**Background**

Our materials laboratory shows visitors and film crews what heat-switched, self-healing materials can do. We need a self-healing morphing soft hand. It has five digits and lies palm up in a dish of hot water. A person curls the softened digits, the hand keeps the pose when cold, and hot water opens it again. We build our own demonstrators.

**Goals**

- About life size: when flat, at most 180 mm from wrist to fingertip and 160 mm across.
- Each digit can be folded double (180°) and returns to flat within 3 minutes. The digits finish visibly one after another.
- The cold hand carries 50 g at any fingertip, without power.
- Heat alone repairs a break inside, without opening the hand. One ordinary tool frees the hand from its support.
- One person can lift the hot hand clear of the dish without reaching into the water.
- The palm carries our round emblem in relief, at least 45 mm across.

**Constraints**

- It must fit our glass oven dish: 350 x 250 x 60 mm, wall 6 mm leaning 5°, floor 5 mm, rim rounded to 2.5 mm, 1.67 kg. The dish stays unaltered, and no metal of the support may bear on the glass.
- Water reaches both faces of the hand, which stays off the floor. The water is poured at 95 °C at most.
- Our immersion probe (45 g) leans in the same dish. Its grip begins 43 mm above the bench and must stay dry.
- Everything together, dry, with dish and probe: at most 2.1 kg.
- Ten a year, at no more than €600 each for materials and labour, without dish and probe.
- The maker is a small prototype workshop with one technician and no moulding press.

## Design

**What the hand must do hot and cold**

The hand has two states. Hot, it must bend double under finger force and have a reason to straighten. Cold, it must hold 50 g, or 0.49 N, at a fingertip. The middle finger is the longest, 57 mm from root to tip, so its root sees 0.49 x 57 = 28 N mm, and about 30 N mm with its own weight.

Hinges with tendons would give the motion, but they need an actuator and seals in hot water, and heat can't mend a snapped link. I choose a thermoplastic skeleton shut inside a rubber skin. The skeleton is the brake when cold. When hot, the strain in both materials opens the hand.

**A skeleton that softens but doesn't run**

PLA softens at about 60 °C and stays solid in the bath, which settles near 78 °C. Polycaprolactone melts at about 60 °C and would lose its shape there. Polycarbonate stays stiff in any water.

The shortest digit decides the bend. A half turn at 10 mm radius uses π x 10 = 31 mm. The thumb offers about 38 mm from the start of its grid, which leaves some 7 mm to hold.

Thickness is caught between two limits. At that radius a 2 mm mesh strains 1/10 = 10%, and a 3 mm one 15%. Cold, the two 1 mm rims of a digit alone give 2 x 2²/6 = 1.33 mm³, so 30 N mm makes 23 MPa, which PLA bears. At 1 mm thickness the same sum gives 90 MPa, which it doesn't. The mesh is 2 mm thick.

**Five grids, so that the digits finish in turn**

One grid throughout would open the fingers almost together. Each digit therefore has its own square grid, written here as bar/pore in mm: thumb 1/3, little 1/2, middle 2/3, ring 2/2, index 3/2. Bars along the digit fill 25, 33, 40, 50 and 60% of the width, so stiffness rises in that order and the thumb should open first. The palm has 2/2.

I estimate 1.3 to 2.3 degrees a second, so the index finger needs 180/1.3 = 138 s. Its hot resistance is estimated at 0.09 N m, or about 2.3 N from a finger at 40 mm. Both figures must be tested.

**A skin that is also the mould for healing**

At 200 °C the PLA melts and joins again, so the skin must survive that heat and let nothing out. Silicone does both. It doesn't stick to PLA, so it is keyed through the pores. A graphite filling helps heat through it.

There is 1.5 mm on each face and 2 mm round the edge. The hand is 5 mm thick, 160 mm long and 144 mm across. The emblem stands 0.8 mm high and about 51 mm across.

A press tool at, say, €5,000 would put €500 on each of the first ten hands, and there is no press. The jacket is cast instead between two milled aluminium plates, filled by syringe. It cures at room temperature, so the mesh stays stiff. Ten clips of the same cured compound centre the mesh and become part of the skin. Metal pins would leave holes for the melt.

The mesh is printed flat and solid, with its beads along the digits. Flat is the shape it returns to.

**Hanging it level from a leaning glass wall**

A free-standing support needs a base. A steel plate of 200 x 100 x 4 mm weighs 0.63 kg, and with dish, probe and hand that makes 2.4 kg. So the holder hangs on the rim.

A plain hook with 1 mm of play over 19 mm of depth would drop the fingertips, 234 mm away, by 12 mm. The hand's back is only 6.5 mm above the floor. The hook is therefore a clamp, and its inner jaw leans 5° like the wall, which sets the post plumb.

A nylon M5 thumb screw at 0.2 N m presses with about 0.2/(0.2 x 0.005) = 200 N. Half the 14 mm rubber liner gives 200 x 7 = 1.4 N m against rocking. The dry hand with 50 g at its tip asks for about 0.25 N m. If someone forces the screw to 600 N, the hook's 10 x 6 mm neck sees 600 x 13.6/60 + 10 = about 145 MPa, below the yield of 304. The glass takes the same 600 N, and a crack would let out the hot water. The wall of a spare dish has to be tested with a margin above that force, and if it fails, the screw needs a head that slips first.

The hook is laser-cut from plate. Throat and post seat are milled from one zero, because they set the level. An upright grip, 12 mm wide and 30 mm high, stands well above the water.

**Carrying a limp palm**

Held at the wrist alone, the hot hand would droop an estimated 47 mm in air. The lower of two clamping strips therefore runs on under the palm, 97 mm past the wrist's edge. It lies in a 0.4 mm deep seat, with holes that let water at the hand's back. The tips then droop an estimated 12 mm in air and 2.5 mm in water. With the thumb screw slack, the hand tips about the rim, and this steel strip, 5 mm above the floor, would meet the glass. A silicone ring, 10 mm across and 3 mm thick, is therefore glued under its front end as a foot. It stands 2 mm clear and lands first, 184 mm from the rim. The fingertips, 248 mm from the rim, then drop 2 x 248/184 = 2.7 mm. With the 2.5 mm of droop in water, that leaves 1.3 mm of the 6.5 mm under the hand; a 2 mm foot would leave nothing. The arm's tail, 1 mm from the glass and 32 mm below the liner, swings only 2 x 32/184 = 0.35 mm toward it. The foot may also touch when a load bends the strips, which does no harm. Silicone adhesive holds it in the hot water, and its hole leaves the strip's last hole open.

Lower jaw and arm are 10 x 2 mm stainless 304. The upper jaw is 1 mm spring strip 301, set 0.4 mm into the skin. The weakest section is the arm beside the post's window, with 4 mm of width left: 240 N mm over 4 x 2²/6 = 2.67 mm³ is 90 MPa.

The post is 303 bar, 10 mm across and 47 mm between shoulders, with a key and an M4 thread at each end. The lower key is turned 4°. Each key has 0.12 mm of play, which lets it turn about 1.4° each way, so the arm is sighted while the screws are tightened. A silicone loop on the post fends it off the glass.

**Water level and the probe**

A bend of 31 mm rises at most 0.725 x 31.4 = 23 mm above the mesh's middle plane, which is 14 mm above the bench. With the skin it reaches 39 mm. I fill to 41 mm, about 2.7 litres, which covers every bend and leaves the probe's grip dry. No wire enters the hand. The probe's lead leaves over the far rim to its plug on the bench.

**Assembly and freeing the hand**

Clip the spacers on the mesh, cast the jacket, and trim it. Glue the liner into the hook, push the loop on the post, and fix the post under the hook with its screw. Glue the foot under the lower jaw's front end. Join the three strips with the two rear screws and fix the arm under the post. Slide the hand along the lower jaw and tighten the front screw. Then set the hook on the rim, tighten the thumb screw, pour the water and, once it is still, lay the probe in. The front screw alone frees the hand for healing. To pose the hand, put gloves on, take the probe out by its end at the rim, back the thumb screw off two turns, lift the holder by its grip, and lay the hand on its back on the bench.

**Check against the brief**

- Size: met, 160 x 144 mm where 180 x 160 mm is allowed.
- Fold of 180°: to be tested. The thumb leaves little to hold.
- Flat within 3 minutes, one after another: to be tested. Half open, a long finger's straight tip stands about 20 mm out of the water, which may slow it.
- 50 g, cold: met for strength. The mesh sees 23 MPa even without the bars between its rims, and PLA breaks near 50 MPa. The arm sees 90 MPa, and 304 yields at about 205 MPa. Creep over days is to be tested.
- Healing by heat: to be tested. The skin may be only 0.95 mm thick in the seat if the mesh lies off centre.
- One tool to free the hand: met, one screw and a size 2 cross-head screwdriver.
- Lifting out hot: to be tested for droop. The grip keeps hands out of the water.
- Emblem: met, about 51 mm for the 45 mm asked.
- Dish and glass: met. The hand ends 248 mm from the rim and is 144 mm across, over a flat floor of about 310 x 210 mm. Of the clamped holder, only EPDM and nylon bear on the glass, and the loop stands 0.4 mm clear. With the screw slack, the silicone foot lands first and keeps the lower jaw's steel 3 mm off the floor. The glass under a forced screw is to be tested.
- Water on both faces, off the floor: met cold, with 6.5 mm below the back. Hot droop is to be tested.
- Water poured at 95 °C at most: met, 86 °C is planned.
- Probe grip dry: met in still water, by 43 - 41 = 2 mm. That is about 0.16 litre, so the fill has to be measured more closely than that. Waves would wet it, so the probe is out of the dish during filling and whenever the hand is moved.
- Mass: met, an estimated 1.9 kg of the 2.1 kg allowed. Dish and probe take 1.715 kg, which leaves 385 g for hand and holder, estimated at 180 g.
- €600: not costed. Hand-filled plates, laser-cut strips, sheet-cut rubber and standard screws serve it.

**Open points**

- The model that follows has no slipping head, and still shows the probe in the dish while the hand is lifted. To show it taken out, a path for its lead has to be worked out.
- The costing and all the tests named above hold up release. The probe's new order doesn't.

design.py (build123d, millimetres) builds the pieces and their assembly, and ends with product, the parts list, where each made piece names the folder of its shop programs. Its other words: bodies: what moves as one, the first standing still; joins: how the copies of a body hold; joints: a tree, each at 0 in the pose drawn; after: joints that move first; holds_by: the pair that keeps a setting, or hand, or load; loose: taken away before the rest moves; stops: copies that meet at the end of a range; loops: pins that close a linkage; cables: drawn only; order: each copy with the way it comes from, and how far; show: about six seconds of the product at work; comes_out: pulls right out; beside: lies by the product; in_place: wound, tied or threaded where it sits; limbs: a latch, tab or flap that bends as part of its piece; carries: the load of its use; yearly: how many are made in a year; spec: the ratings, loads, sizes and flows of such a product; tools: tool points with their payload.

FILE: design.py
"""Self-healing morphing hand: a PLA mesh in a silicone jacket, on its holder in a hot-water dish."""

import functools
import math
from collections import namedtuple
from itertools import accumulate

from build123d import *


# ---- Hand: origin in the middle of the wrist's edge, y toward the fingers, z = 0 in the middle of the mesh
MESH_T = 2
SKIN = 1.5  # silicone on each face of the mesh
HAND_T = MESH_T + 2 * SKIN
MARGIN = 2  # silicone round the edge of the mesh
MESH_RIM = 1  # closed rim round the grids
PALM_BAR, PALM_PORE = 2, 2
LEAST_PORE = 0.6  # a pore that the rim cuts below this share of its area is left shut
WRIST_W = 48
SEAT_DEPTH, SEAT_PLAY, SEAT_LEAD = 0.4, 0.2, 0.8  # the lower jaw's seat along the back of wrist and palm, with a ramp at its mouth

# Clips of cured jacket compound on the mesh's rim centre it in the mould, between the plates and from the edge, and cure into the skin
SPACER_W, SPACER_GRIP, SPACER_SLOT, SPACER_LEAD = 3, 2, MESH_T - 0.2, 0.3
SPACER_H = HAND_T - 0.5  # spread by the mesh, it leaves 0.15 to each plate, the most by which a skin can come out thin
SPACERS_NEAR = {
    "palm": [(-16, 0), (16, 0), (-57, 55), (-43, 72), (34, 55)],
    "thumb": [(-77, 85)], "index": [(-37, 145)], "middle": [(-10, 151)], "ring": [(38, 136)], "little": [(50, 112)],
}

# Its outline: corners (x, y, radius), from the thumb's side of the wrist round to the other
OUTLINE = [
    (-WRIST_W / 2, 0, 1), (-WRIST_W / 2, 12, 20), (-50.5, 42, 60), (-63, 67.5, 60),
    (-82, 91.5, 3.5), (-72, 97, 12), (-58, 91.5, 25),  # thumb
    (-40, 68, 4), (-32.5, 68, 4), (-31.5, 84, 60),
    (-37.5, 131, 60), (-37, 153, 5.3), (-25.5, 154.5, 5.3), (-19, 121, 100),  # index finger
    (-13.5, 99, 1.2), (-10.5, 99, 1.2),
    (-10.5, 140, 100), (-9, 160, 5.5), (3, 160, 5.5), (6.5, 134, 100),  # middle finger
    (7, 97.5, 1), (9.5, 97.5, 1), (18, 119, 100),
    (28, 148.5, 5.5), (40, 144.5, 5.5), (34.5, 118.5, 100),  # ring finger
    (25.5, 88, 0.9), (27.3, 87, 0.9),
    (46, 108.5, 40), (56.5, 118, 5.5), (65.5, 109.5, 5.5), (55.5, 95, 60),  # little finger
    (35, 69, 30), (33, 37, 50), (WRIST_W / 2, 14, 20), (WRIST_W / 2, 0, 1),
]

# root: middle of the digit's root line; way: its direction, toward the little finger; bar, pore: its grid, which sets how soon it opens
Digit = namedtuple("Digit", "root way bar pore")
DIGITS = {
    "thumb": Digit((-53, 68), -38, 1, 3),
    "index": Digit((-24, 102), -9, 3, 2),
    "middle": Digit((-2, 103), -1, 2, 3),
    "ring": Digit((20, 102), 18, 2, 2),
    "little": Digit((37, 86), 40, 1, 2),
}
ZONE_W, ZONE_L, ZONE_IN = 26, 70, 3  # each digit's own grid; it starts ZONE_IN inside the root

# Moulded ribs on the palm: each crest is bounded by curves from corner to corner, anticlockwise
RELIEF_AT = (-2, 49.5)
RELIEF_H, RELIEF_FLANK = 0.8, 0.55
RELIEF = [
    [[(-24.5, 6), (-18.5, 9.5), (-13, 12.5)], [(-8.5, 13.5), (-6.5, 17.5), (-3.5, 21.5)], [(-0.5, 25), (-9, 23.5), (-16.5, 19), (-21.5, 13)]],
    [[(-25, -2.5), (-13, 2), (-8, 6)], [(-5, 10.5), (-11, 10), (-17.5, 7)], [(-25, 2.5)]],
    [[(-5, 12.5)], [(-3, 13), (0, 18.5)], [(4, 24), (-0.5, 20.5), (-3.5, 16)]],
    [[(-24.5, -6), (-13, -2), (-4, 4.5), (1.5, 11.5), (5.5, 18)], [(10.5, 21), (15, 17)], [(17.5, 10.5)], [(18.5, 11), (16, 18)],
     [(11, 22.5), (4, 18.5), (-0.5, 11.5), (-5.5, 4.5), (-14, -1)], [(-24.5, -5)]],
    [[(-16.5, -14), (-13, -20.5)], [(-5.5, -23), (1, -12), (5.5, -4.5)], [(11.5, 3), (3.5, -4), (-1, -11.5)], [(-6.5, -21.5), (-12, -19.5)], [(-15.5, -13.5)]],
    [[(-2, -24)], [(-0.5, -24.5), (4.5, -17)], [(8.5, -11), (14.5, -8), (19.5, -2.5)], [(25, 0.5)], [(24.5, 3.5), (19.5, 0.5), (14.5, -5)],
     [(8.5, -9), (12, -3), (17, 3)], [(23.5, 7)], [(23, 8.5), (16, 4.5), (10.5, -2), (6.5, -9.5), (3, -16.5)]],
    [[(4, -24.5), (12.5, -21.5), (18.5, -16.5), (22.5, -10.5)], [(24.5, -3.5), (20.5, -6), (16.5, -10.5)], [(10, -13.5), (7.5, -18.5)]],
]
# Between the ribs stand round pips (x, y, diameter of the crest), tied by low struts
PIPS = [(9, 13, 2.5), (8, 7.5, 2), (0.5, 2, 3.5), (-3, -4, 3), (-7, -11, 2.5), (-8, -16.5, 2.5), (-15, -7.5, 2)]
STRUT_W, STRUT_H, RIDGE_DRAFT = 1.6, 0.6, 35  # width at the foot
STRUTS = [
    [(11.5, 21), *(pip[:2] for pip in PIPS[:-1])], [(1, 12), PIPS[2][:2]], [PIPS[3][:2], PIPS[6][:2]], [PIPS[4][:2], (-15.5, -14)],
    [(-9, 14.5), (-8, 9)], [(-6.5, 9.5), (-3.5, 14)],
]
SEAM, SEAM_W, SEAM_H = [(-31, 70.5), (36, 73.5)], 0.8, 0.2  # a fine ridge across the palm

# ---- Dish: bought, heat-resistant glass
DISH_W, DISH_L, DISH_CORNER = 250, 350, 24
DISH_H, DISH_WALL, DISH_FLOOR = 60, 6, 5
DISH_DRAFT, DISH_COVE, RIM_R = 5, 10, 2.5

# ---- Holder: strips in the hand's coordinates; holes and slots take M4 (ISO 273, medium)
STRIP_W, HOLE = 10, 4.5
JAW_T, STRIP_T = 1, 2  # the upper jaw is hard spring strip; arm and lower jaw come from one sheet
JAW_BEND_R = 4 * JAW_T  # inside
JAW_SQUEEZE, LOWER_JAW_SQUEEZE = 0.4, 0.1  # the jaws lie so far in the skin, and pinch the wrist with about 30 N
ARM_FOOT = SEAT_DEPTH + LOWER_JAW_SQUEEZE - HAND_T / 2  # z of the arm's underside, on which the flat lower jaw lies
ARM_TOP = ARM_FOOT + STRIP_T
JOGGLE_AT, JOGGLE_ANGLE = -0.3, 20
JOGGLE_H = HAND_T / 2 - JAW_SQUEEZE - ARM_TOP
JOGGLE_FOOT = JOGGLE_AT - JOGGLE_H / math.tan(math.radians(JOGGLE_ANGLE))
SCREWS_AT = (-11, -36, -56)  # the first shuts the jaws; the other two hold the strips together, and stand in the ends of the arm's slots
POST_AT = -74
JAW_TIP, JAW_TAIL, LOWER_JAW_TAIL, ARM_TAIL = 10, -59, -57, POST_AT - 0.5  # centres of the round ends
LOWER_JAW_TIP = 92  # it runs on to the middle finger's root, and carries the hot hand, whose tips then droop 12 in air and 2.5 in water at most
FOOT_T = 3  # a ring under that end, 2 above the floor: when the slack holder tips, it lands before any steel or fingertip
SHARED_CUTS = [(-28, -28), (SCREWS_AT[1], -39.5)]  # (from, to): centres of a slot's ends; a hole if they are the same
JAW_CUTS = [(JAW_TIP, JAW_TIP), (0, 0), (-6, -17.5), *SHARED_CUTS, (-46, JAW_TAIL)]
ARM_CUTS = [(SCREWS_AT[0], -17.5), *SHARED_CUTS, (-46, SCREWS_AT[2]), (-66.5, -66.5)]
PALM_CUTS = [(LOWER_JAW_TIP, LOWER_JAW_TIP), (82, 72), (62, 62), (52, 42), (32, 32), (22, 22)]  # they let the water at the hand's back
LOWER_JAW_CUTS = [*PALM_CUTS, (0, -4.5), (-17.5, -17.5), SHARED_CUTS[0], (-42.5, -49.5)]  # between its three M4 threads

# ---- Hook: a clamp on the dish's rim. Origin on the post's axis, z = 0 where the post's shoulder seats
POST_XY, SWING = (3, -158), 4  # where the holder hangs, with the arm's tail 1 clear of the dish's cove, and how far the post's lower key is turned to swing the arm
HOOK_W, HOOK_T, HOOK_DEPTH = 12, 6, 19  # across its jaws
HOOK_TIP = 0.5  # centre of its round end
HOOK_SIDE = [(STRIP_W, -1.5), (HOOK_W, -4.5), (HOOK_W, -11), (STRIP_W, -14), (STRIP_W, -16), (HOOK_W, -19)]  # (width, y) at the corners of its plan
HOOK_BLEND, HOOK_INSIDE_R, HOOK_EDGE_R = 6, 3, 1.5  # radii in its plan, and inside and outside in its side
HOOK_SLOT_END, HOOK_SLOT_DEPTH = -9.5, 2  # the slot is blind, since the inner jaw stands under it
INNER_JAW_AT, OUTER_JAW_AT, HOOK_BACK = -5.5, -20, -29  # y of the inner jaw's front, and of the outer jaw's two faces
RUNOUT_FROM, RUNOUT_RISE = -2.8, 1  # the post's seat runs out before the inner jaw
MOUTH_H, MOUTH_W = 1, 0.6  # the jaws' feet flare, to lead them over the glass
TAB_T, TAB_H = 4, 30  # the grip stands upright on the outer jaw, so that a hand which comes down on it has no lever
LINER_T, LINER_L, LINER_LAP = 1, 14, 3  # rubber between steel and glass: its length down the inner jaw, and on top of the rim
LINER_NECK, LINER_TURN = 1, 90 - DISH_DRAFT  # it narrows so far before it turns over the rim
THUMB_D, THUMB_PITCH, THUMB_L = 5, 0.8, 16  # DIN 464 M5 in nylon; it bears on the glass opposite the middle of the liner
THUMB_HEAD_D, THUMB_HEAD_H, THUMB_H, THUMB_COLLAR_D = 20, 4, 11.5, 10
KNURLS, KNURL_W = 57, 0.6

# ---- Post and loop
POST_D, POST_L = 10, 47  # between its shoulders; it hangs the hand 6.5 above the floor, with water on both faces
THREAD, PITCH, TAP_DEPTH, DRILL_DEPTH, DRILL_POINT = 4, 0.7, 9, 12, 118  # M4 in both ends
KEY_W, KEY_L, KEY_R, KEY_PLAY, KEY_LEAD = 6, 8, 1.5, 0.12, 0.3  # a key on each end of the post lies in a milled window of arm and hook
FOOT_KEY_H, TOP_KEY_H = STRIP_T - 0.3, 4  # they end short of the screws' collars
LOOP_OUT, LOOP_IN, LOOP_T = (22, 17.5), (16, 11), 3
LOOP_STRETCH, LOOP_WEB, LOOP_CORNER, LOOP_PLAY = 1.05, 1.5, 0.5, 0.3  # its bore is stretched over the post's flats
FLATS_AF, FLATS_L = 8, HOOK_DEPTH + LOOP_PLAY + LOOP_T  # they take a spanner, and key the loop, which is shut in between their lower end and the inner jaw

SCREW_L, JAW_SCREW_L = 8, 6
HEAD_D, HEAD_H, HEAD_RIM, HEAD_TOP = 8, 3.1, 1.4, 4.4  # ISO 7045 M4
CROSS_L, CROSS_W, CROSS_DEPTH = 4.2, 1, 2.2
SCREW_COLLAR_D, SCREW_COLLAR_H = 10, 1  # DIN 967 M4

# ---- Probe: bought; along z from the centre of its round tip
PROBE_TIP, PROBE_YAW = (93.8, -154.5), 0.4
STEM_D, STEM_L = 4, 269
COLLAR_D, COLLAR_L, FERRULE_D, FERRULE_L = 5.5, 16, 17, 1
GRIP_L, GRIP_D, GRIP_FLARE_D, GRIP_FLARE, GRIP_WAIST = 55, 15, 20, 9, 27
GRIP_GROOVES, GRIP_PITCH, GRIP_GROOVE_R = 6, 2.2, 0.5
SLEEVE_D, SLEEVE_L, LEAD_D = 6.5, 10, 5
PLUG_XY, LEAD_BEND = (55, 212), (92, 210, 38)  # the lead hangs down to its plug on the bench
PLUG_D, PLUG_L, PLUG_TAIL = 12, 32, 10  # 4-pin mini-DIN
SHELL_D, SHELL_L, SHELL_WALL, SHELL_KEY = 9.5, 7, 0.5, 2


def flat_frame(digit):
    """At the digit's root, with y along the digit."""
    return Pos(*digit.root) * Rot(0, 0, -digit.way)


def zone(digit, start):
    """The digit's lane, from start outward."""
    with BuildSketch() as lane:
        with Locations(flat_frame(digit) * Pos(0, start + ZONE_L / 2)):
            Rectangle(ZONE_W, ZONE_L)
    return lane.face()


@functools.cache
def outline(inset=0):
    """The flat hand, less inset all round."""
    with BuildSketch() as hand:
        with BuildLine():
            FilletPolyline([corner[:2] for corner in OUTLINE], radius=[corner[2] for corner in OUTLINE], close=True)
        make_face()
        if inset:
            offset(amount=-inset)
    return hand.face()


def own_part(face, digit, start):
    """What the digit has of a flat face, from start outward."""
    return max((face & zone(digit, start)).faces(), key=lambda part: part.area)


def pores_in(field, frame, bar, pore):
    """What crossing bars leave open of a field: with a bar or a pore on the centre line, whichever leaves more."""
    pitch, box = bar + pore, (frame.inverse() * field).bounding_box()
    reach = math.ceil(box.diagonal / pitch)
    across, along = Face.make_rect(2 * box.diagonal, bar), Face.make_rect(bar, 2 * box.diagonal)
    rows = field - [frame * Pos(0, box.min.Y - bar / 2 + k * pitch) * across for k in range(1, reach)]
    grids = [rows - [frame * Pos((k + shift) * pitch, box.center().Y) * along for k in range(-reach, reach)] for shift in (0, 0.5)]
    kept = [[face for face in grid.faces() if face.area > LEAST_PORE * pore**2] for grid in grids]
    return max(kept, key=lambda faces: sum(face.area for face in faces))


@functools.cache
def pores():
    """The flat pores of each digit and of the palm."""
    inside = outline(MARGIN + MESH_RIM)
    found, palm = {}, inside
    for name, digit in DIGITS.items():
        found[name] = pores_in(own_part(inside, digit, -ZONE_IN), flat_frame(digit), digit.bar, digit.pore)
        palm -= own_part(inside, digit, -ZONE_IN - PALM_BAR)
    found["palm"] = pores_in(palm.face(), Location(), PALM_BAR, PALM_PORE)
    return found


@functools.cache
def make_mesh():
    """PLA skeleton, printed flat: that is the shape which it remembers."""
    plan, openings = outline(MARGIN), [pore for field in pores().values() for pore in field]
    with BuildPart() as mesh:
        extrude(plan, amount=MESH_T / 2, both=True)
        extrude(openings, amount=MESH_T, both=True, mode=Mode.SUBTRACT)
    return mesh.part


def make_spacer():
    """A U that is pushed over the mesh's rim; its back, x = 0, bears on the edge of the mould's pocket."""
    mouth, half = MARGIN + SPACER_GRIP, SPACER_SLOT / 2
    with BuildPart() as spacer:
        with BuildSketch():
            Polygon((0, 0), (MARGIN, 0), (MARGIN, half), (mouth - SPACER_LEAD, half), (mouth, half + SPACER_LEAD), (mouth, SPACER_H / 2), (0, SPACER_H / 2), align=None)
            mirror(about=Plane.XZ)
        extrude(amount=SPACER_W)
    return spacer.part


def spacer_places():
    """Each spacer stands square on the nearest straight stretch of the hand's edge."""
    places = []
    for near in (Vector(point) for points in SPACERS_NEAR.values() for point in points):
        side = min(outline().edges().filter_by(GeomType.LINE), key=lambda edge: edge.distance_to(near))
        foot, inward = side.closest_points(near)[0], (side % 0).cross(Vector(0, 0, 1))
        if not outline().is_inside(foot + inward):
            inward = -inward
        places.append(Plane(foot, x_dir=inward, z_dir=inward.cross(Vector(0, 0, 1))).location * Pos(0, 0, -SPACER_W / 2))
    return places


def rib_section(rib, height, grow):
    """A rib's outline at a height above the palm, wider by grow all round."""
    points = [Vector(point) for run in rib for point in run]
    ways = [(b - a).normalized() for a, b in zip(points, points[1:] + points[:1])]
    grown = [point + (before + after).cross(Vector(0, 0, 1)).normalized() * grow for point, before, after in zip(points, ways[-1:] + ways, ways)]
    corners = [0, *accumulate(len(run) for run in rib)]
    with BuildSketch(Plane((*RELIEF_AT, HAND_T / 2 + height))) as section:
        with BuildLine():
            for first, last in zip(corners, corners[1:]):
                Spline((grown + grown[:1])[first:last + 1])
        make_face()
    return section.sketch.face()


def stroke(start, end, width):
    """A round-ended strip from point to point."""
    with BuildSketch() as plan:
        SlotCenterPoint((Vector(start) + Vector(end)) / 2, end, width)
    return plan.face()


@functools.cache
def jacket_outside():
    plan, palm = outline(), Pos(0, 0, HAND_T / 2)
    ribs = [[rib_section(rib, 0, RELIEF_FLANK), rib_section(rib, RELIEF_H, 0)] for rib in RELIEF]
    struts = [palm * Pos(*RELIEF_AT) * stroke(start, end, STRUT_W) for run in STRUTS for start, end in zip(run, run[1:])]
    seam = palm * stroke(*SEAM, SEAM_W)
    seat = Pos(0, 0, -HAND_T / 2) * stroke((0, 0), (0, LOWER_JAW_TIP), STRIP_W + 2 * SEAT_PLAY)
    with BuildPart() as outside:
        extrude(plan, amount=HAND_T / 2, both=True)
        for foot_and_crest in ribs:
            loft(foot_and_crest, ruled=True)
        for x, y, crest in PIPS:
            with Locations(palm * Pos(*RELIEF_AT) * Pos(x, y)):
                Cone(crest / 2 + RELIEF_FLANK, crest / 2, RELIEF_H, align=(Align.CENTER, Align.CENTER, Align.MIN))
        for strut in struts:
            extrude(strut, amount=STRUT_H, taper=RIDGE_DRAFT)
        extrude(seam, amount=SEAM_H, taper=RIDGE_DRAFT)
        extrude(seat, amount=SEAT_DEPTH, mode=Mode.SUBTRACT)
        with BuildSketch(Plane((0, 0, SEAT_DEPTH - HAND_T / 2), x_dir=(0, 1, 0), z_dir=(1, 0, 0))):
            Polygon((0, 0), (MARGIN, 0), (0, SEAT_LEAD), align=None)
        extrude(amount=STRIP_W / 2 + SEAT_PLAY, both=True, mode=Mode.SUBTRACT)
    return outside.part


def make_jacket():
    """Graphite-filled silicone, cast flat round the mesh and through its pores. With the spacers it is shut all round, so that no melt leaves while the mesh heals."""
    outside, mesh, spacer, places = jacket_outside(), make_mesh(), make_spacer(), spacer_places()
    with BuildPart() as jacket:
        add(outside)
        with Locations(places):
            add(spacer, mode=Mode.SUBTRACT)
        add(mesh, mode=Mode.SUBTRACT)
    return jacket.part


def strip_plan(front, back, cuts):
    """A strip along y between the centres of its round ends, with its holes and slots."""
    with BuildSketch() as plan:
        with Locations((0, (front + back) / 2)):
            SlotCenterToCenter(front - back, STRIP_W, rotation=90)
        for start, end in cuts:
            with Locations((0, (start + end) / 2)):
                if start == end:
                    Circle(HOLE / 2, mode=Mode.SUBTRACT)
                else:
                    SlotCenterToCenter(start - end, HOLE, rotation=90, mode=Mode.SUBTRACT)
    return plan.sketch


def strip_side(corners, thickness, radius):
    """A bent strip seen from the side: corners are (y, z) on its middle line."""
    with BuildSketch(Plane.YZ) as side:
        with BuildLine():
            FilletPolyline(corners, radius=radius + thickness / 2)
            offset(amount=thickness / 2, kind=Kind.INTERSECTION)
        make_face()
    return side.sketch


def make_jaw():
    """Springs on the palm side of the wrist; z = 0 is the face that lies on the arm."""
    low, high = JAW_T / 2, JAW_T / 2 + JOGGLE_H
    side = strip_side([(JAW_TAIL - STRIP_W, low), (JOGGLE_FOOT, low), (JOGGLE_AT, high), (JAW_TIP + STRIP_W, high)], JAW_T, JAW_BEND_R)
    plan = strip_plan(JAW_TIP, JAW_TAIL, JAW_CUTS)
    with BuildPart() as jaw:
        extrude(side, amount=STRIP_W, both=True)
        extrude(plan, amount=STRIP_W, both=True, mode=Mode.INTERSECT)
    return jaw.part


def make_lower_jaw():
    """Lies in the seat along the hand's back, and is the nut of all three screws."""
    plan = strip_plan(LOWER_JAW_TIP, LOWER_JAW_TAIL, LOWER_JAW_CUTS)
    with BuildPart() as jaw:
        extrude(plan, amount=STRIP_T)
        with Locations([(0, y) for y in SCREWS_AT]):
            Hole(THREAD / 2)
    return jaw.part


def make_foot():
    """Punched from sheet and glued under the lower jaw's front end, so that no steel meets the dish's floor."""
    with BuildPart() as foot:
        with BuildSketch():
            Circle(STRIP_W / 2)
            Circle(HOLE / 2, mode=Mode.SUBTRACT)
        extrude(amount=FOOT_T)
    return foot.part


def key_plan(play=0):
    """The window for a key of the post; less play, the key."""
    with BuildSketch() as key:
        RectangleRounded(KEY_W - play, KEY_L - play, KEY_R)
    return key.face()


def make_arm():
    plan, window = strip_plan(SCREWS_AT[0], ARM_TAIL, ARM_CUTS), Pos(0, POST_AT) * key_plan()
    with BuildPart() as arm:
        extrude(plan, amount=STRIP_T)
        extrude(window, amount=STRIP_T, mode=Mode.SUBTRACT)
    return arm.part


def jaw_frame():
    """On the hook's inner jaw, where its face starts to turn over the rim: y up the dish's wall, z through the glass."""
    rim = DISH_WALL - DISH_L / 2 - RIM_R * math.tan(math.radians(LINER_TURN / 2)) - POST_XY[1]
    return Pos(0, rim, -RIM_R - LINER_T) * Rot(90 + DISH_DRAFT, 0, 0) * Pos(0, 0, -RIM_R - LINER_T)


def thumb_place():
    """The thumb screw stands square to the wall, with its tip on the glass."""
    return jaw_frame() * Pos(0, -LINER_L / 2, LINER_T + DISH_WALL * math.cos(math.radians(DISH_DRAFT)) + THUMB_L)


def throat():
    """The room between the hook's jaws, as (y, z). The inner jaw leans like the wall, and so sets the post plumb and the hand level."""
    start, knee = jaw_frame().position, MOUTH_H - HOOK_DEPTH
    top, foot = (start.Y + (start.Z - z) * math.tan(math.radians(DISH_DRAFT)) for z in (0, knee))
    out, low = MOUTH_W * HOOK_T / MOUTH_H, knee - HOOK_T
    with BuildSketch() as room:
        with BuildLine():
            FilletPolyline((top, 0), (OUTER_JAW_AT, 0), (OUTER_JAW_AT, knee), (OUTER_JAW_AT - out, low), (foot + out, low), (foot, knee), close=True,
                           radius=[RIM_R + LINER_T, HOOK_INSIDE_R, HOOK_EDGE_R, HOOK_INSIDE_R, HOOK_INSIDE_R, HOOK_EDGE_R])
        make_face()
    return room.face()


def hook_side(front=HOOK_TIP + HOOK_W / 2, stock=0):
    """The hook seen from the side, as (y, z), with stock on the post's seat and in the throat."""
    room, tab, run = throat(), HOOK_BACK + TAB_T, (RUNOUT_FROM - INNER_JAW_AT) / RUNOUT_RISE
    with BuildSketch() as side:
        with BuildLine():
            FilletPolyline((front, HOOK_T), (tab, HOOK_T), (tab, HOOK_T + TAB_H), (HOOK_BACK, HOOK_T + TAB_H), (HOOK_BACK, -HOOK_DEPTH), (INNER_JAW_AT, -HOOK_DEPTH),
                           radius=[HOOK_INSIDE_R, HOOK_EDGE_R, HOOK_EDGE_R, HOOK_EDGE_R])
            Polyline((INNER_JAW_AT, -HOOK_DEPTH), (INNER_JAW_AT, RUNOUT_RISE), (RUNOUT_FROM + stock * run, -stock), (front, -stock), (front, HOOK_T))
        make_face()
        add(Face(room.outer_wire().offset_2d(-stock)) if stock else room, mode=Mode.SUBTRACT)
    return side.face()


def hook_plan():
    """Seen from above it is a strip like the others, which swells at the jaws."""
    right = [(STRIP_W / 2, HOOK_TIP), *((width / 2, y) for width, y in HOOK_SIDE), (HOOK_W / 2, HOOK_BACK)]
    with BuildSketch() as plan:
        with BuildLine():
            for way in (1, -1):
                FilletPolyline([(way * x, y) for x, y in right], radius=HOOK_BLEND)
            CenterArc((0, HOOK_TIP), STRIP_W / 2, 0, 180)
            Line((-HOOK_W / 2, HOOK_BACK), (HOOK_W / 2, HOOK_BACK))
        make_face()
    return plan.face()


def make_hook():
    """Straddles the rim; the thumb screw in its outer jaw draws the lined inner jaw against the glass."""
    side, plan, window = Plane.YZ * hook_side(), hook_plan(), key_plan()
    slot = Pos(0, 0, HOOK_T - HOOK_SLOT_DEPTH) * stroke((0, 0), (0, HOOK_SLOT_END), HOLE)
    with BuildPart() as hook:
        extrude(side, amount=HOOK_W, both=True)
        extrude(plan, amount=DISH_H, both=True, mode=Mode.INTERSECT)
        extrude(window, amount=HOOK_T, both=True, mode=Mode.SUBTRACT)
        extrude(slot, amount=HOOK_SLOT_DEPTH, mode=Mode.SUBTRACT)
        with Locations(thumb_place()):
            Hole(THUMB_D / 2, THUMB_L)
    return hook.part


def make_liner():
    """Glued on the inner jaw and under the hook's back, so that no steel touches the glass."""
    with BuildPart() as liner:
        with BuildSketch():
            Rectangle(STRIP_W, LINER_L, align=(Align.CENTER, Align.MAX))
            with Locations((0, -LINER_NECK)):
                Rectangle(HOOK_W, LINER_L - LINER_NECK, align=(Align.CENTER, Align.MAX))
        extrude(amount=LINER_T)
        revolve(liner.faces().sort_by(Axis.Y)[-1], axis=Axis((0, 0, RIM_R + LINER_T), (1, 0, 0)), revolution_arc=LINER_TURN)
        extrude(liner.faces().sort_by(Axis.Z)[-1], amount=LINER_LAP)
    return liner.part


def make_thumb_screw():
    hanging = (Align.CENTER, Align.CENTER, Align.MAX)
    with BuildPart() as screw:
        with Locations((0, 0, THUMB_H)):
            Cylinder(THUMB_HEAD_D / 2, THUMB_HEAD_H, align=hanging)
            chamfer(screw.edges().filter_by(GeomType.CIRCLE), KNURL_W)
            with PolarLocations(THUMB_HEAD_D / 2, KNURLS):
                Box(KNURL_W, KNURL_W, THUMB_HEAD_H, rotation=(0, 0, 45), align=hanging, mode=Mode.SUBTRACT)
            Cylinder(THUMB_COLLAR_D / 2, THUMB_H, align=hanging)
        Cylinder(THUMB_D / 2, THUMB_L, align=hanging)
        chamfer(screw.faces().sort_by(Axis.Z)[0].edges(), THUMB_PITCH / 2)
    return screw.part


def make_post():
    """z = 0 is its lower shoulder. The keys aim the arm, and take the torque of the screws and of a knock."""
    core, key = THREAD - PITCH, key_plan(KEY_PLAY)
    point = core / 2 / math.tan(math.radians(DRILL_POINT / 2))
    ends = [Pos(0, 0, -FOOT_KEY_H) * Rot(0, 0, -SWING), Pos(0, 0, POST_L + TOP_KEY_H) * Rot(0, 180, 0)]
    with BuildPart() as hole:
        with BuildSketch(Plane.XZ):
            Polygon((0, 0), (THREAD / 2 + PITCH / 2, 0), (THREAD / 2, PITCH / 2), (THREAD / 2, TAP_DEPTH), (core / 2, TAP_DEPTH),
                    (core / 2, DRILL_DEPTH), (0, DRILL_DEPTH + point), align=None)
        revolve(axis=Axis.Z)
    with BuildPart() as post:
        Cylinder(POST_D / 2, POST_L, align=(Align.CENTER, Align.CENTER, Align.MIN))
        with BuildSketch(Plane.XY.offset(POST_L)):
            Circle(POST_D)
            Rectangle(FLATS_AF, POST_D + 1, mode=Mode.SUBTRACT)
        extrude(amount=-FLATS_L, mode=Mode.SUBTRACT)
        for end, height in zip(ends, (FOOT_KEY_H, TOP_KEY_H)):
            extrude(end * key, amount=height)
        levels = post.edges().group_by(Axis.Z)
        chamfer(levels[0] + levels[-1], KEY_LEAD)
        with Locations(ends):
            add(hole.part, mode=Mode.SUBTRACT)
    return post.part


def make_loop():
    """Fends the post off the glass while the holder is put in, and stands 0.4 clear once it is clamped: an oval, keyed on the post's flats, with a window at each side."""
    across = FLATS_AF / LOOP_STRETCH
    with BuildSketch() as cuts:
        Ellipse(LOOP_IN[0] / 2, LOOP_IN[1] / 2)
        Rectangle(across + 2 * LOOP_WEB, LOOP_OUT[1], mode=Mode.SUBTRACT)
        fillet(cuts.vertices().filter_by(lambda corner: abs(corner.Y) > LOOP_CORNER), LOOP_CORNER)
    with BuildSketch() as bore:
        Circle(POST_D / LOOP_STRETCH / 2)
        Rectangle(across, POST_D, mode=Mode.INTERSECT)
    with BuildPart() as loop:
        with BuildSketch():
            Ellipse(LOOP_OUT[0] / 2, LOOP_OUT[1] / 2)
            add([cuts.sketch, bore.sketch], mode=Mode.SUBTRACT)
        extrude(amount=LOOP_T)
    return loop.part


def pan_screw(length):
    with BuildPart() as screw:
        with BuildSketch(Plane.XZ):
            with BuildLine():
                Polyline((HEAD_TOP / 2, HEAD_H), (0, HEAD_H), (0, -length), ((THREAD - PITCH) / 2, -length), (THREAD / 2, PITCH / 2 - length),
                         (THREAD / 2, 0), (HEAD_D / 2, 0), (HEAD_D / 2, HEAD_RIM))
                RadiusArc((HEAD_D / 2, HEAD_RIM), (HEAD_TOP / 2, HEAD_H), -HEAD_D / 3)
            make_face()
        revolve(axis=Axis.Z)
        for plane in (Plane.XZ, Plane.YZ):
            with BuildSketch(plane):
                Polygon((-CROSS_L / 2, HEAD_H), (-CROSS_W / 2, HEAD_H - CROSS_DEPTH), (CROSS_W / 2, HEAD_H - CROSS_DEPTH), (CROSS_L / 2, HEAD_H), align=None)
            extrude(amount=CROSS_W / 2, both=True, mode=Mode.SUBTRACT)
    return screw.part


def make_screw():
    """Its collar spans the key's window."""
    plain = pan_screw(SCREW_L)
    with BuildPart() as screw:
        add(plain)
        with BuildSketch():
            Circle(SCREW_COLLAR_D / 2)
            Circle(THREAD / 2, mode=Mode.SUBTRACT)
        extrude(amount=SCREW_COLLAR_H)
    return screw.part


def make_jaw_screw():
    return pan_screw(JAW_SCREW_L)


def make_dish():
    with BuildPart() as room:
        with BuildSketch(Plane.XY.offset(DISH_H)):
            RectangleRounded(DISH_W - 2 * DISH_WALL, DISH_L - 2 * DISH_WALL, DISH_CORNER - DISH_WALL)
        extrude(amount=DISH_FLOOR - DISH_H, taper=DISH_DRAFT)
        fillet(room.faces().sort_by(Axis.Z)[0].edges(), DISH_COVE)
    with BuildPart() as dish:
        with BuildSketch(Plane.XY.offset(DISH_H)):
            RectangleRounded(DISH_W, DISH_L, DISH_CORNER)
        extrude(amount=-DISH_H, taper=DISH_DRAFT)
        fillet(dish.faces().sort_by(Axis.Z)[0].edges(), DISH_COVE + DISH_FLOOR)
        add(room.part, mode=Mode.SUBTRACT)
        fillet(dish.faces().sort_by(Axis.Z)[-1].edges(), RIM_R)
    return dish.part


def make_probe_stem():
    with BuildPart() as stem:
        with BuildSketch(Plane.XZ):
            with BuildLine():
                Polyline((STEM_D / 2, 0), (STEM_D / 2, STEM_L - COLLAR_L), (COLLAR_D / 2, STEM_L - COLLAR_L), (COLLAR_D / 2, STEM_L - FERRULE_L),
                         (FERRULE_D / 2, STEM_L - FERRULE_L), (FERRULE_D / 2, STEM_L), (0, STEM_L), (0, -STEM_D / 2))
                CenterArc((0, 0), STEM_D / 2, -90, 90)
            make_face()
        revolve(axis=Axis.Z)
    return stem.part


def make_probe_grip():
    flare, waist = GRIP_FLARE_D / 2, GRIP_D / 2
    with BuildPart() as grip:
        with BuildSketch(Plane.XZ):
            with BuildLine():
                FilletPolyline((0, 0), (flare, 0), (flare, GRIP_FLARE), (waist, GRIP_WAIST), (waist, GRIP_L), (0, GRIP_L), radius=[1, 20, 30, 1])
                Line((0, GRIP_L), (0, 0))
            make_face()
            ups = [GRIP_PITCH * (k + 0.5) for k in range(GRIP_GROOVES)]
            with Locations([(flare - (flare - waist) * up / (GRIP_WAIST - GRIP_FLARE), GRIP_FLARE + up) for up in ups]):
                Circle(GRIP_GROOVE_R, mode=Mode.SUBTRACT)
        revolve(axis=Axis.Z)
    return grip.part


def make_probe_sleeve():
    with BuildPart() as sleeve:
        Cylinder(SLEEVE_D / 2, SLEEVE_L, align=(Align.CENTER, Align.CENTER, Align.MIN))
        fillet(sleeve.edges().sort_by(Axis.Z)[-1], (SLEEVE_D - LEAD_D) / 2)
    return sleeve.part


def make_probe_plug():
    with BuildPart() as plug:
        with BuildSketch(Plane.XZ):
            Polygon((0, 0), (SLEEVE_D / 2, 0), (PLUG_D / 2, PLUG_TAIL), (PLUG_D / 2, PLUG_L), (0, PLUG_L), align=None)
        revolve(axis=Axis.Z)
        with BuildSketch(Plane.XY.offset(PLUG_L)):
            Circle(SHELL_D / 2)
            Circle(SHELL_D / 2 - SHELL_WALL, mode=Mode.SUBTRACT)
            with Locations((0, SHELL_D / 2 - SHELL_WALL - SHELL_KEY / 3)):
                Rectangle(SHELL_KEY, SHELL_KEY)
        extrude(amount=SHELL_L)
    return plug.part


def probe_place():
    """The probe leans with its tip on the floor and its sleeve on the rounded inside of the far rim."""
    tip = Vector(*PROBE_TIP, DISH_FLOOR + STEM_D / 2)
    run = DISH_L / 2 - DISH_WALL + RIM_R * math.tan(math.radians(45 - DISH_DRAFT / 2)) - tip.Y
    rise = DISH_H - RIM_R - tip.Z
    slope = math.atan2(rise, run) + math.asin((RIM_R + SLEEVE_D / 2) / math.hypot(rise, run))
    return Pos(tip) * Rot(0, 0, -PROBE_YAW) * Rot(math.degrees(slope) - 90, 0, 0)


HOOK = Pos(*POST_XY, DISH_H + LINER_T)
THUMB = HOOK * thumb_place()
POST = HOOK * Pos(0, 0, -POST_L)
HAND = POST * Rot(0, 0, -SWING) * Pos(0, -POST_AT, -ARM_TOP)
PROBE = probe_place()
PLUG = Pos(*PLUG_XY, PLUG_D / 2) * Rot(0, -90, 0)
OVER = Rot(0, 180, 0)

if __name__ == "__main__":
    spacer, screw, jaw_screw = make_spacer(), make_screw(), make_jaw_screw()
    assembly = Compound(children=[
        Location() * make_dish(),  # Dish-1
        HAND * make_mesh(),  # Mesh-1
        HAND * make_jacket(),  # Jacket-1
        *[HAND * place * spacer for place in spacer_places()],  # Spacer
        HAND * Pos(0, 0, ARM_FOOT) * make_arm(),  # Arm-1
        HAND * Pos(0, 0, ARM_TOP) * make_jaw(),  # Jaw-1
        HAND * Pos(0, 0, ARM_FOOT - STRIP_T) * make_lower_jaw(),  # Lower jaw-1
        HAND * Pos(0, LOWER_JAW_TIP, ARM_FOOT - STRIP_T - FOOT_T) * make_foot(),  # Foot-1
        *[HAND * Pos(0, y, ARM_TOP + JAW_T) * jaw_screw for y in SCREWS_AT],  # Jaw screw
        POST * make_post(),  # Post-1
        HOOK * Pos(0, 0, -FLATS_L) * make_loop(),  # Loop-1
        POST * OVER * Pos(0, 0, STRIP_T) * screw,  # Screw-1
        HOOK * make_hook(),  # Hook-1
        HOOK * Pos(0, 0, HOOK_T) * screw,  # Screw-2
        HOOK * jaw_frame() * make_liner(),  # Liner-1
        THUMB * make_thumb_screw(),  # Thumb screw-1
        PROBE * make_probe_stem(),  # Probe stem-1
        PROBE * Pos(0, 0, STEM_L) * make_probe_grip(),  # Probe grip-1
        PROBE * Pos(0, 0, STEM_L + GRIP_L) * make_probe_sleeve(),  # Probe sleeve-1
        PLUG * make_probe_plug(),  # Probe plug-1
    ])

# A digit is folded from flat to double in an even bend, 31 long from the start of its own grid, at a radius of 10 in the mesh: 10% strain in the hot PLA
FOLD_R, FOLD_RANGE = 10, 180
FOLD_AT = FOLD_R * math.radians(FOLD_RANGE) / 2 - ZONE_IN
FOLD_HEIGHT = (HAND_T + RELIEF_H) / 2  # folded double, a digit lies on the palm's ribs
FOLDS = {  # corners of the space that each digit takes beyond its hinge
    "thumb": ((-90, 75), (-58.5, 100)),
    "index": ((-45, 114.5), (-14, 165)),
    "middle": ((-13, 115.5), (10, 165)),
    "ring": ((11, 114), (42, 150)),
    "little": ((43.5, 93.5), (70, 120)),
}
FIST = dict.fromkeys(DIGITS, 170)
HALF_OPEN = {"thumb": 15, "index": 50, "middle": 48, "ring": 53, "little": 38}


def limb(name, piece):
    (low, high), hinge = FOLDS[name], HAND * flat_frame(DIGITS[name]) * Pos(0, FOLD_AT, FOLD_HEIGHT)
    own = {"name": name} if piece == "Jacket" else {"name": f"{name} mesh", "with": [copy for copy, on in SPACERS.items() if on == name]}
    return {**own, "of": f"{piece}-1", "box": [[*low, -HAND_T], [*high, HAND_T]],
            "at": list(hinge.position), "axis": list(hinge.x_axis.direction), "range": [0, FOLD_RANGE]}


def tie(name):
    """The plug of silicone in a digit's last pore: like all the others, it pins the jacket to the mesh."""
    along = flat_frame(DIGITS[name]).y_axis.direction
    last = max((pore.center() for pore in pores()[name]), key=along.dot)
    return {"between": [name, f"{name} mesh"], "at": list((HAND * Pos(last)).position), "axis": UP}


def male(d, pitch, length):
    return [{"male": True, "d": d, "pitch": pitch, "from": [0, 0, 0], "to": [0, 0, -length]}]


SPACERS = {f"Spacer-{k}": on for k, on in enumerate((on for on, points in SPACERS_NEAR.items() for _ in points), 1)}
HOLDER = ["Hook-1", "Liner-1", "Post-1", "Loop-1", "Screw-1", "Screw-2", "Arm-1", "Jaw-1", "Lower jaw-1", "Foot-1", "Jaw screw-1", "Jaw screw-2", "Jaw screw-3", "Jacket-1", "Mesh-1", *SPACERS]
PROBE_PARTS = ["Probe stem-1", "Probe grip-1", "Probe sleeve-1"]
PROBE_NAME = "Pt100 immersion probe 4 x 270, -50 to 200 C"
LEAD_START = PROBE * Pos(0, 0, STEM_L + GRIP_L + SLEEVE_L)
STEEL = {"material": "stainless steel 304", "finish": "stainless steel"}
SPRING_STEEL = {**STEEL, "material": "stainless spring steel 301"}
WHITE_RUBBER = "#f6f6f2 rubber"
SKIN_COLOUR = "#403e3c rubber"
UP, DOWN, FORWARD, OUTWARD = [0, 0, 1], [0, 0, -1], list(HAND.y_axis.direction), list(THUMB.z_axis.direction)
BACK_OFF = 720  # two turns of the thumb screw let its tip pass the leaning wall
LIFT = 100  # the hot hand's drooping tips then stand 39 above the rim, and 58 above the water
PAYLOAD = 0.05

product = {
    "name": "Self-healing morphing soft hand",
    "yearly": 10,
    "pieces": {
        "Mesh": {"folder": "mesh", "material": "PLA", "finish": "#4a9bf5 plastic"},
        "Jacket": {"folder": "jacket", "material": "silicone", "finish": SKIN_COLOUR},  # a casting grade of Shore 30 A, filled with graphite
        "Spacer": {"folder": "spacer", "material": "silicone", "finish": SKIN_COLOUR},  # the jacket's compound
        "Jaw": {"folder": "jaw", **SPRING_STEEL},
        "Lower jaw": {"folder": "lower_jaw", **STEEL},
        "Arm": {"folder": "arm", **STEEL},
        "Hook": {"folder": "hook", **STEEL},
        "Post": {"folder": "post", **STEEL, "material": "stainless steel 303"},
        "Loop": {"folder": "loop", "material": "silicone", "finish": WHITE_RUBBER},  # Shore 60 A
        "Liner": {"folder": "liner", "material": "rubber EPDM", "finish": WHITE_RUBBER},
        "Foot": {"folder": "foot", "material": "silicone", "finish": WHITE_RUBBER},  # Shore 60 A sheet
        "Screw": {"bought": "pan head screw with collar, DIN 967 M4 x 8", **STEEL, "grams": 1.9, "threads": male(THREAD, PITCH, SCREW_L)},
        "Thumb screw": {"bought": "knurled thumb screw, DIN 464 M5 x 16, nylon", "material": "PA6", "finish": "white plastic", "grams": 2.4,
                        "threads": male(THUMB_D, THUMB_PITCH, THUMB_L)},
        "Jaw screw": {"bought": "ISO7045 M4x6", **STEEL},
        "Dish": {"bought": "borosilicate oven dish 350 x 250 x 60", "material": "glass", "finish": "clear", "grams": 1670},
        "Probe stem": {"bought": PROBE_NAME, **STEEL, "grams": 20},
        "Probe grip": {"bought": PROBE_NAME, "material": "PA6", "finish": "black plastic", "grams": 16},
        "Probe sleeve": {"bought": PROBE_NAME, "material": "PVC", "finish": "white plastic", "grams": 1},
        "Probe plug": {"bought": "mini-DIN plug, 4 pins, on the probe's lead", "material": "PVC", "finish": "black plastic", "grams": 6},
    },
    "bodies": {"rig": ["Dish-1"], "holder": HOLDER, "screw": ["Thumb screw-1"]},
    # A light turn of the thumb screw, 0.2 N m, clamps the wall with 200 N; the hook bears the 600 N that fingers can reach. Backed off, the holder lifts out by its grip
    "joints": [
        {"name": "lift", "type": "slide", "on": "rig", "moves": "holder", "at": list(HOOK.position), "axis": UP, "range": [0, LIFT], "loose": True,
         "after": {"clamp": BACK_OFF}, "holds_by": ["Thumb screw-1", "Dish-1"]},
        {"name": "clamp", "type": "screw", "on": "holder", "moves": "screw", "at": list(THUMB.position), "axis": OUTWARD, "pitch": THUMB_PITCH,
         "range": [0, 360 * THUMB_L / THUMB_PITCH], "comes_out": True},
    ],
    "stops": [{"joint": "lift", "at": 0, "between": ["Liner-1", "Dish-1"]}, {"joint": "clamp", "at": 0, "between": ["Thumb screw-1", "Dish-1"]}],
    "joins": [
        ["Jacket-1", "Mesh-1", "overmould"],
        *[[spacer, "Mesh-1", "clamp"] for spacer in SPACERS],
        ["Loop-1", "Post-1", "clamp"],  # by the stretch of its bore
        ["Liner-1", "Hook-1", "glue"],  # above the water, and only ever pressed on
        ["Foot-1", "Lower jaw-1", "glue"],  # silicone adhesive, which bears the hot water; the foot too is only pressed on
    ],
    # No motor: fingers pose the hot digits, the cold mesh holds them, and the strain in jacket and mesh opens them to flat in water at 78 C
    # The bath is 2.7 l, poured in at 86 C, and stands at z = 41: it covers every bend at every angle, and leaves the probe's grip dry. The water isn't drawn
    # The lower jaw carries the soft palm, in the bath and on the way out; the hand is posed with gloves, and cooled, with its back on the bench
    "limbs": [limb(name, piece) for name in FOLDS for piece in ("Jacket", "Mesh")],
    "loops": [tie(name) for name in FOLDS],
    "tools": [{"on": "Jacket-1", "at": list((HAND * Pos(*RELIEF_AT, HAND_T / 2)).position), "payload_kg": PAYLOAD}],
    "carries": [{"on": ["Jacket-1"], "newtons": round(PAYLOAD * 9.81, 1)}],
    # The hand has no rail, wire or stop button. The probe's lead (Pt100, four wires, 1 mA) ends in the plug for a bench meter
    "cables": [{"d": LEAD_D, "finish": "white plastic", "through": [
        ["rig", list(LEAD_START.position), list(LEAD_START.z_axis.direction)],
        ["rig", list(LEAD_BEND), [-0.3, 0.1, -1]],
        ["rig", list(PLUG.position), list(PLUG.z_axis.direction)],
    ]}],
    "order": [
        {"put": ["Dish-1"]},
        {"group": "hand", "steps": [
            {"put": ["Mesh-1"]},
            *[{"put": [spacer], "from": list(-(HAND * place).x_axis.direction), "travel": 5} for spacer, place in zip(SPACERS, spacer_places())],
            {"put": ["Jacket-1"], "in_place": "poured"},  # injected by syringe into the shut mould
        ]},
        {"group": "hanger", "steps": [
            {"put": ["Hook-1"]},
            {"put": ["Liner-1"], "from": DOWN, "travel": 25},
            {"group": "post", "steps": [{"put": ["Post-1"]}, {"put": ["Loop-1"], "from": UP, "travel": 30}]},
            {"put": ["@post"], "from": DOWN, "travel": 30},
            {"put": ["Screw-2"], "from": UP, "travel": 15},
        ]},
        {"group": "holder with hand", "steps": [
            {"put": ["Lower jaw-1"]},
            {"put": ["Foot-1"], "from": DOWN, "travel": 10},
            {"put": ["Arm-1"], "from": UP, "travel": 10},
            {"put": ["Jaw-1"], "from": UP, "travel": 10},
            {"put": ["Jaw screw-2", "Jaw screw-3"], "from": UP, "travel": 15},
            {"put": ["@hanger"], "from": UP, "travel": 15},
            {"put": ["Screw-1"], "from": DOWN, "travel": 15},
            {"put": ["@hand"], "from": FORWARD, "travel": 110},  # along the lower jaw and under the slack upper one, to the end of its seat
            {"put": ["Jaw screw-1"], "from": UP, "travel": 15},  # this screw alone frees the hand again, to heal
        ]},
        {"put": ["@holder with hand"], "from": UP, "travel": 60},
        {"put": ["Thumb screw-1"], "from": OUTWARD, "travel": 20},
        {"put": PROBE_PARTS, "from": UP, "travel": 70},
        {"put": ["Probe plug-1"], "from": UP, "travel": 20},  # it comes on the probe's lead
    ],
    "show": [
        {"move": {"clamp": BACK_OFF}, "seconds": 0.3},
        {"move": {"lift": LIFT}, "seconds": 0.6},
        {"move": FIST, "seconds": 1},
        {"move": {"lift": 0}, "seconds": 0.6},
        {"move": {"clamp": 0}, "seconds": 0.3},
        {"move": {"thumb": 80, "little": 115, "middle": 140, "ring": 150, "index": 160}, "seconds": 0.9},
        {"move": {"thumb": 35, "little": 65, "middle": 90, "ring": 100, "index": 115}, "seconds": 0.8},
        {"move": HALF_OPEN, "seconds": 0.8},
        {"move": {"thumb": 0, "little": 0, "middle": 10, "ring": 20, "index": 30}, "seconds": 0.7},
        {"move": dict.fromkeys(DIGITS, 0), "seconds": 0.6},
    ],
    "beside": PROBE_PARTS,  # it leans loose in the dish, its tip on the floor and its sleeve on the rim
    "spec": {"grams": 1860},
}
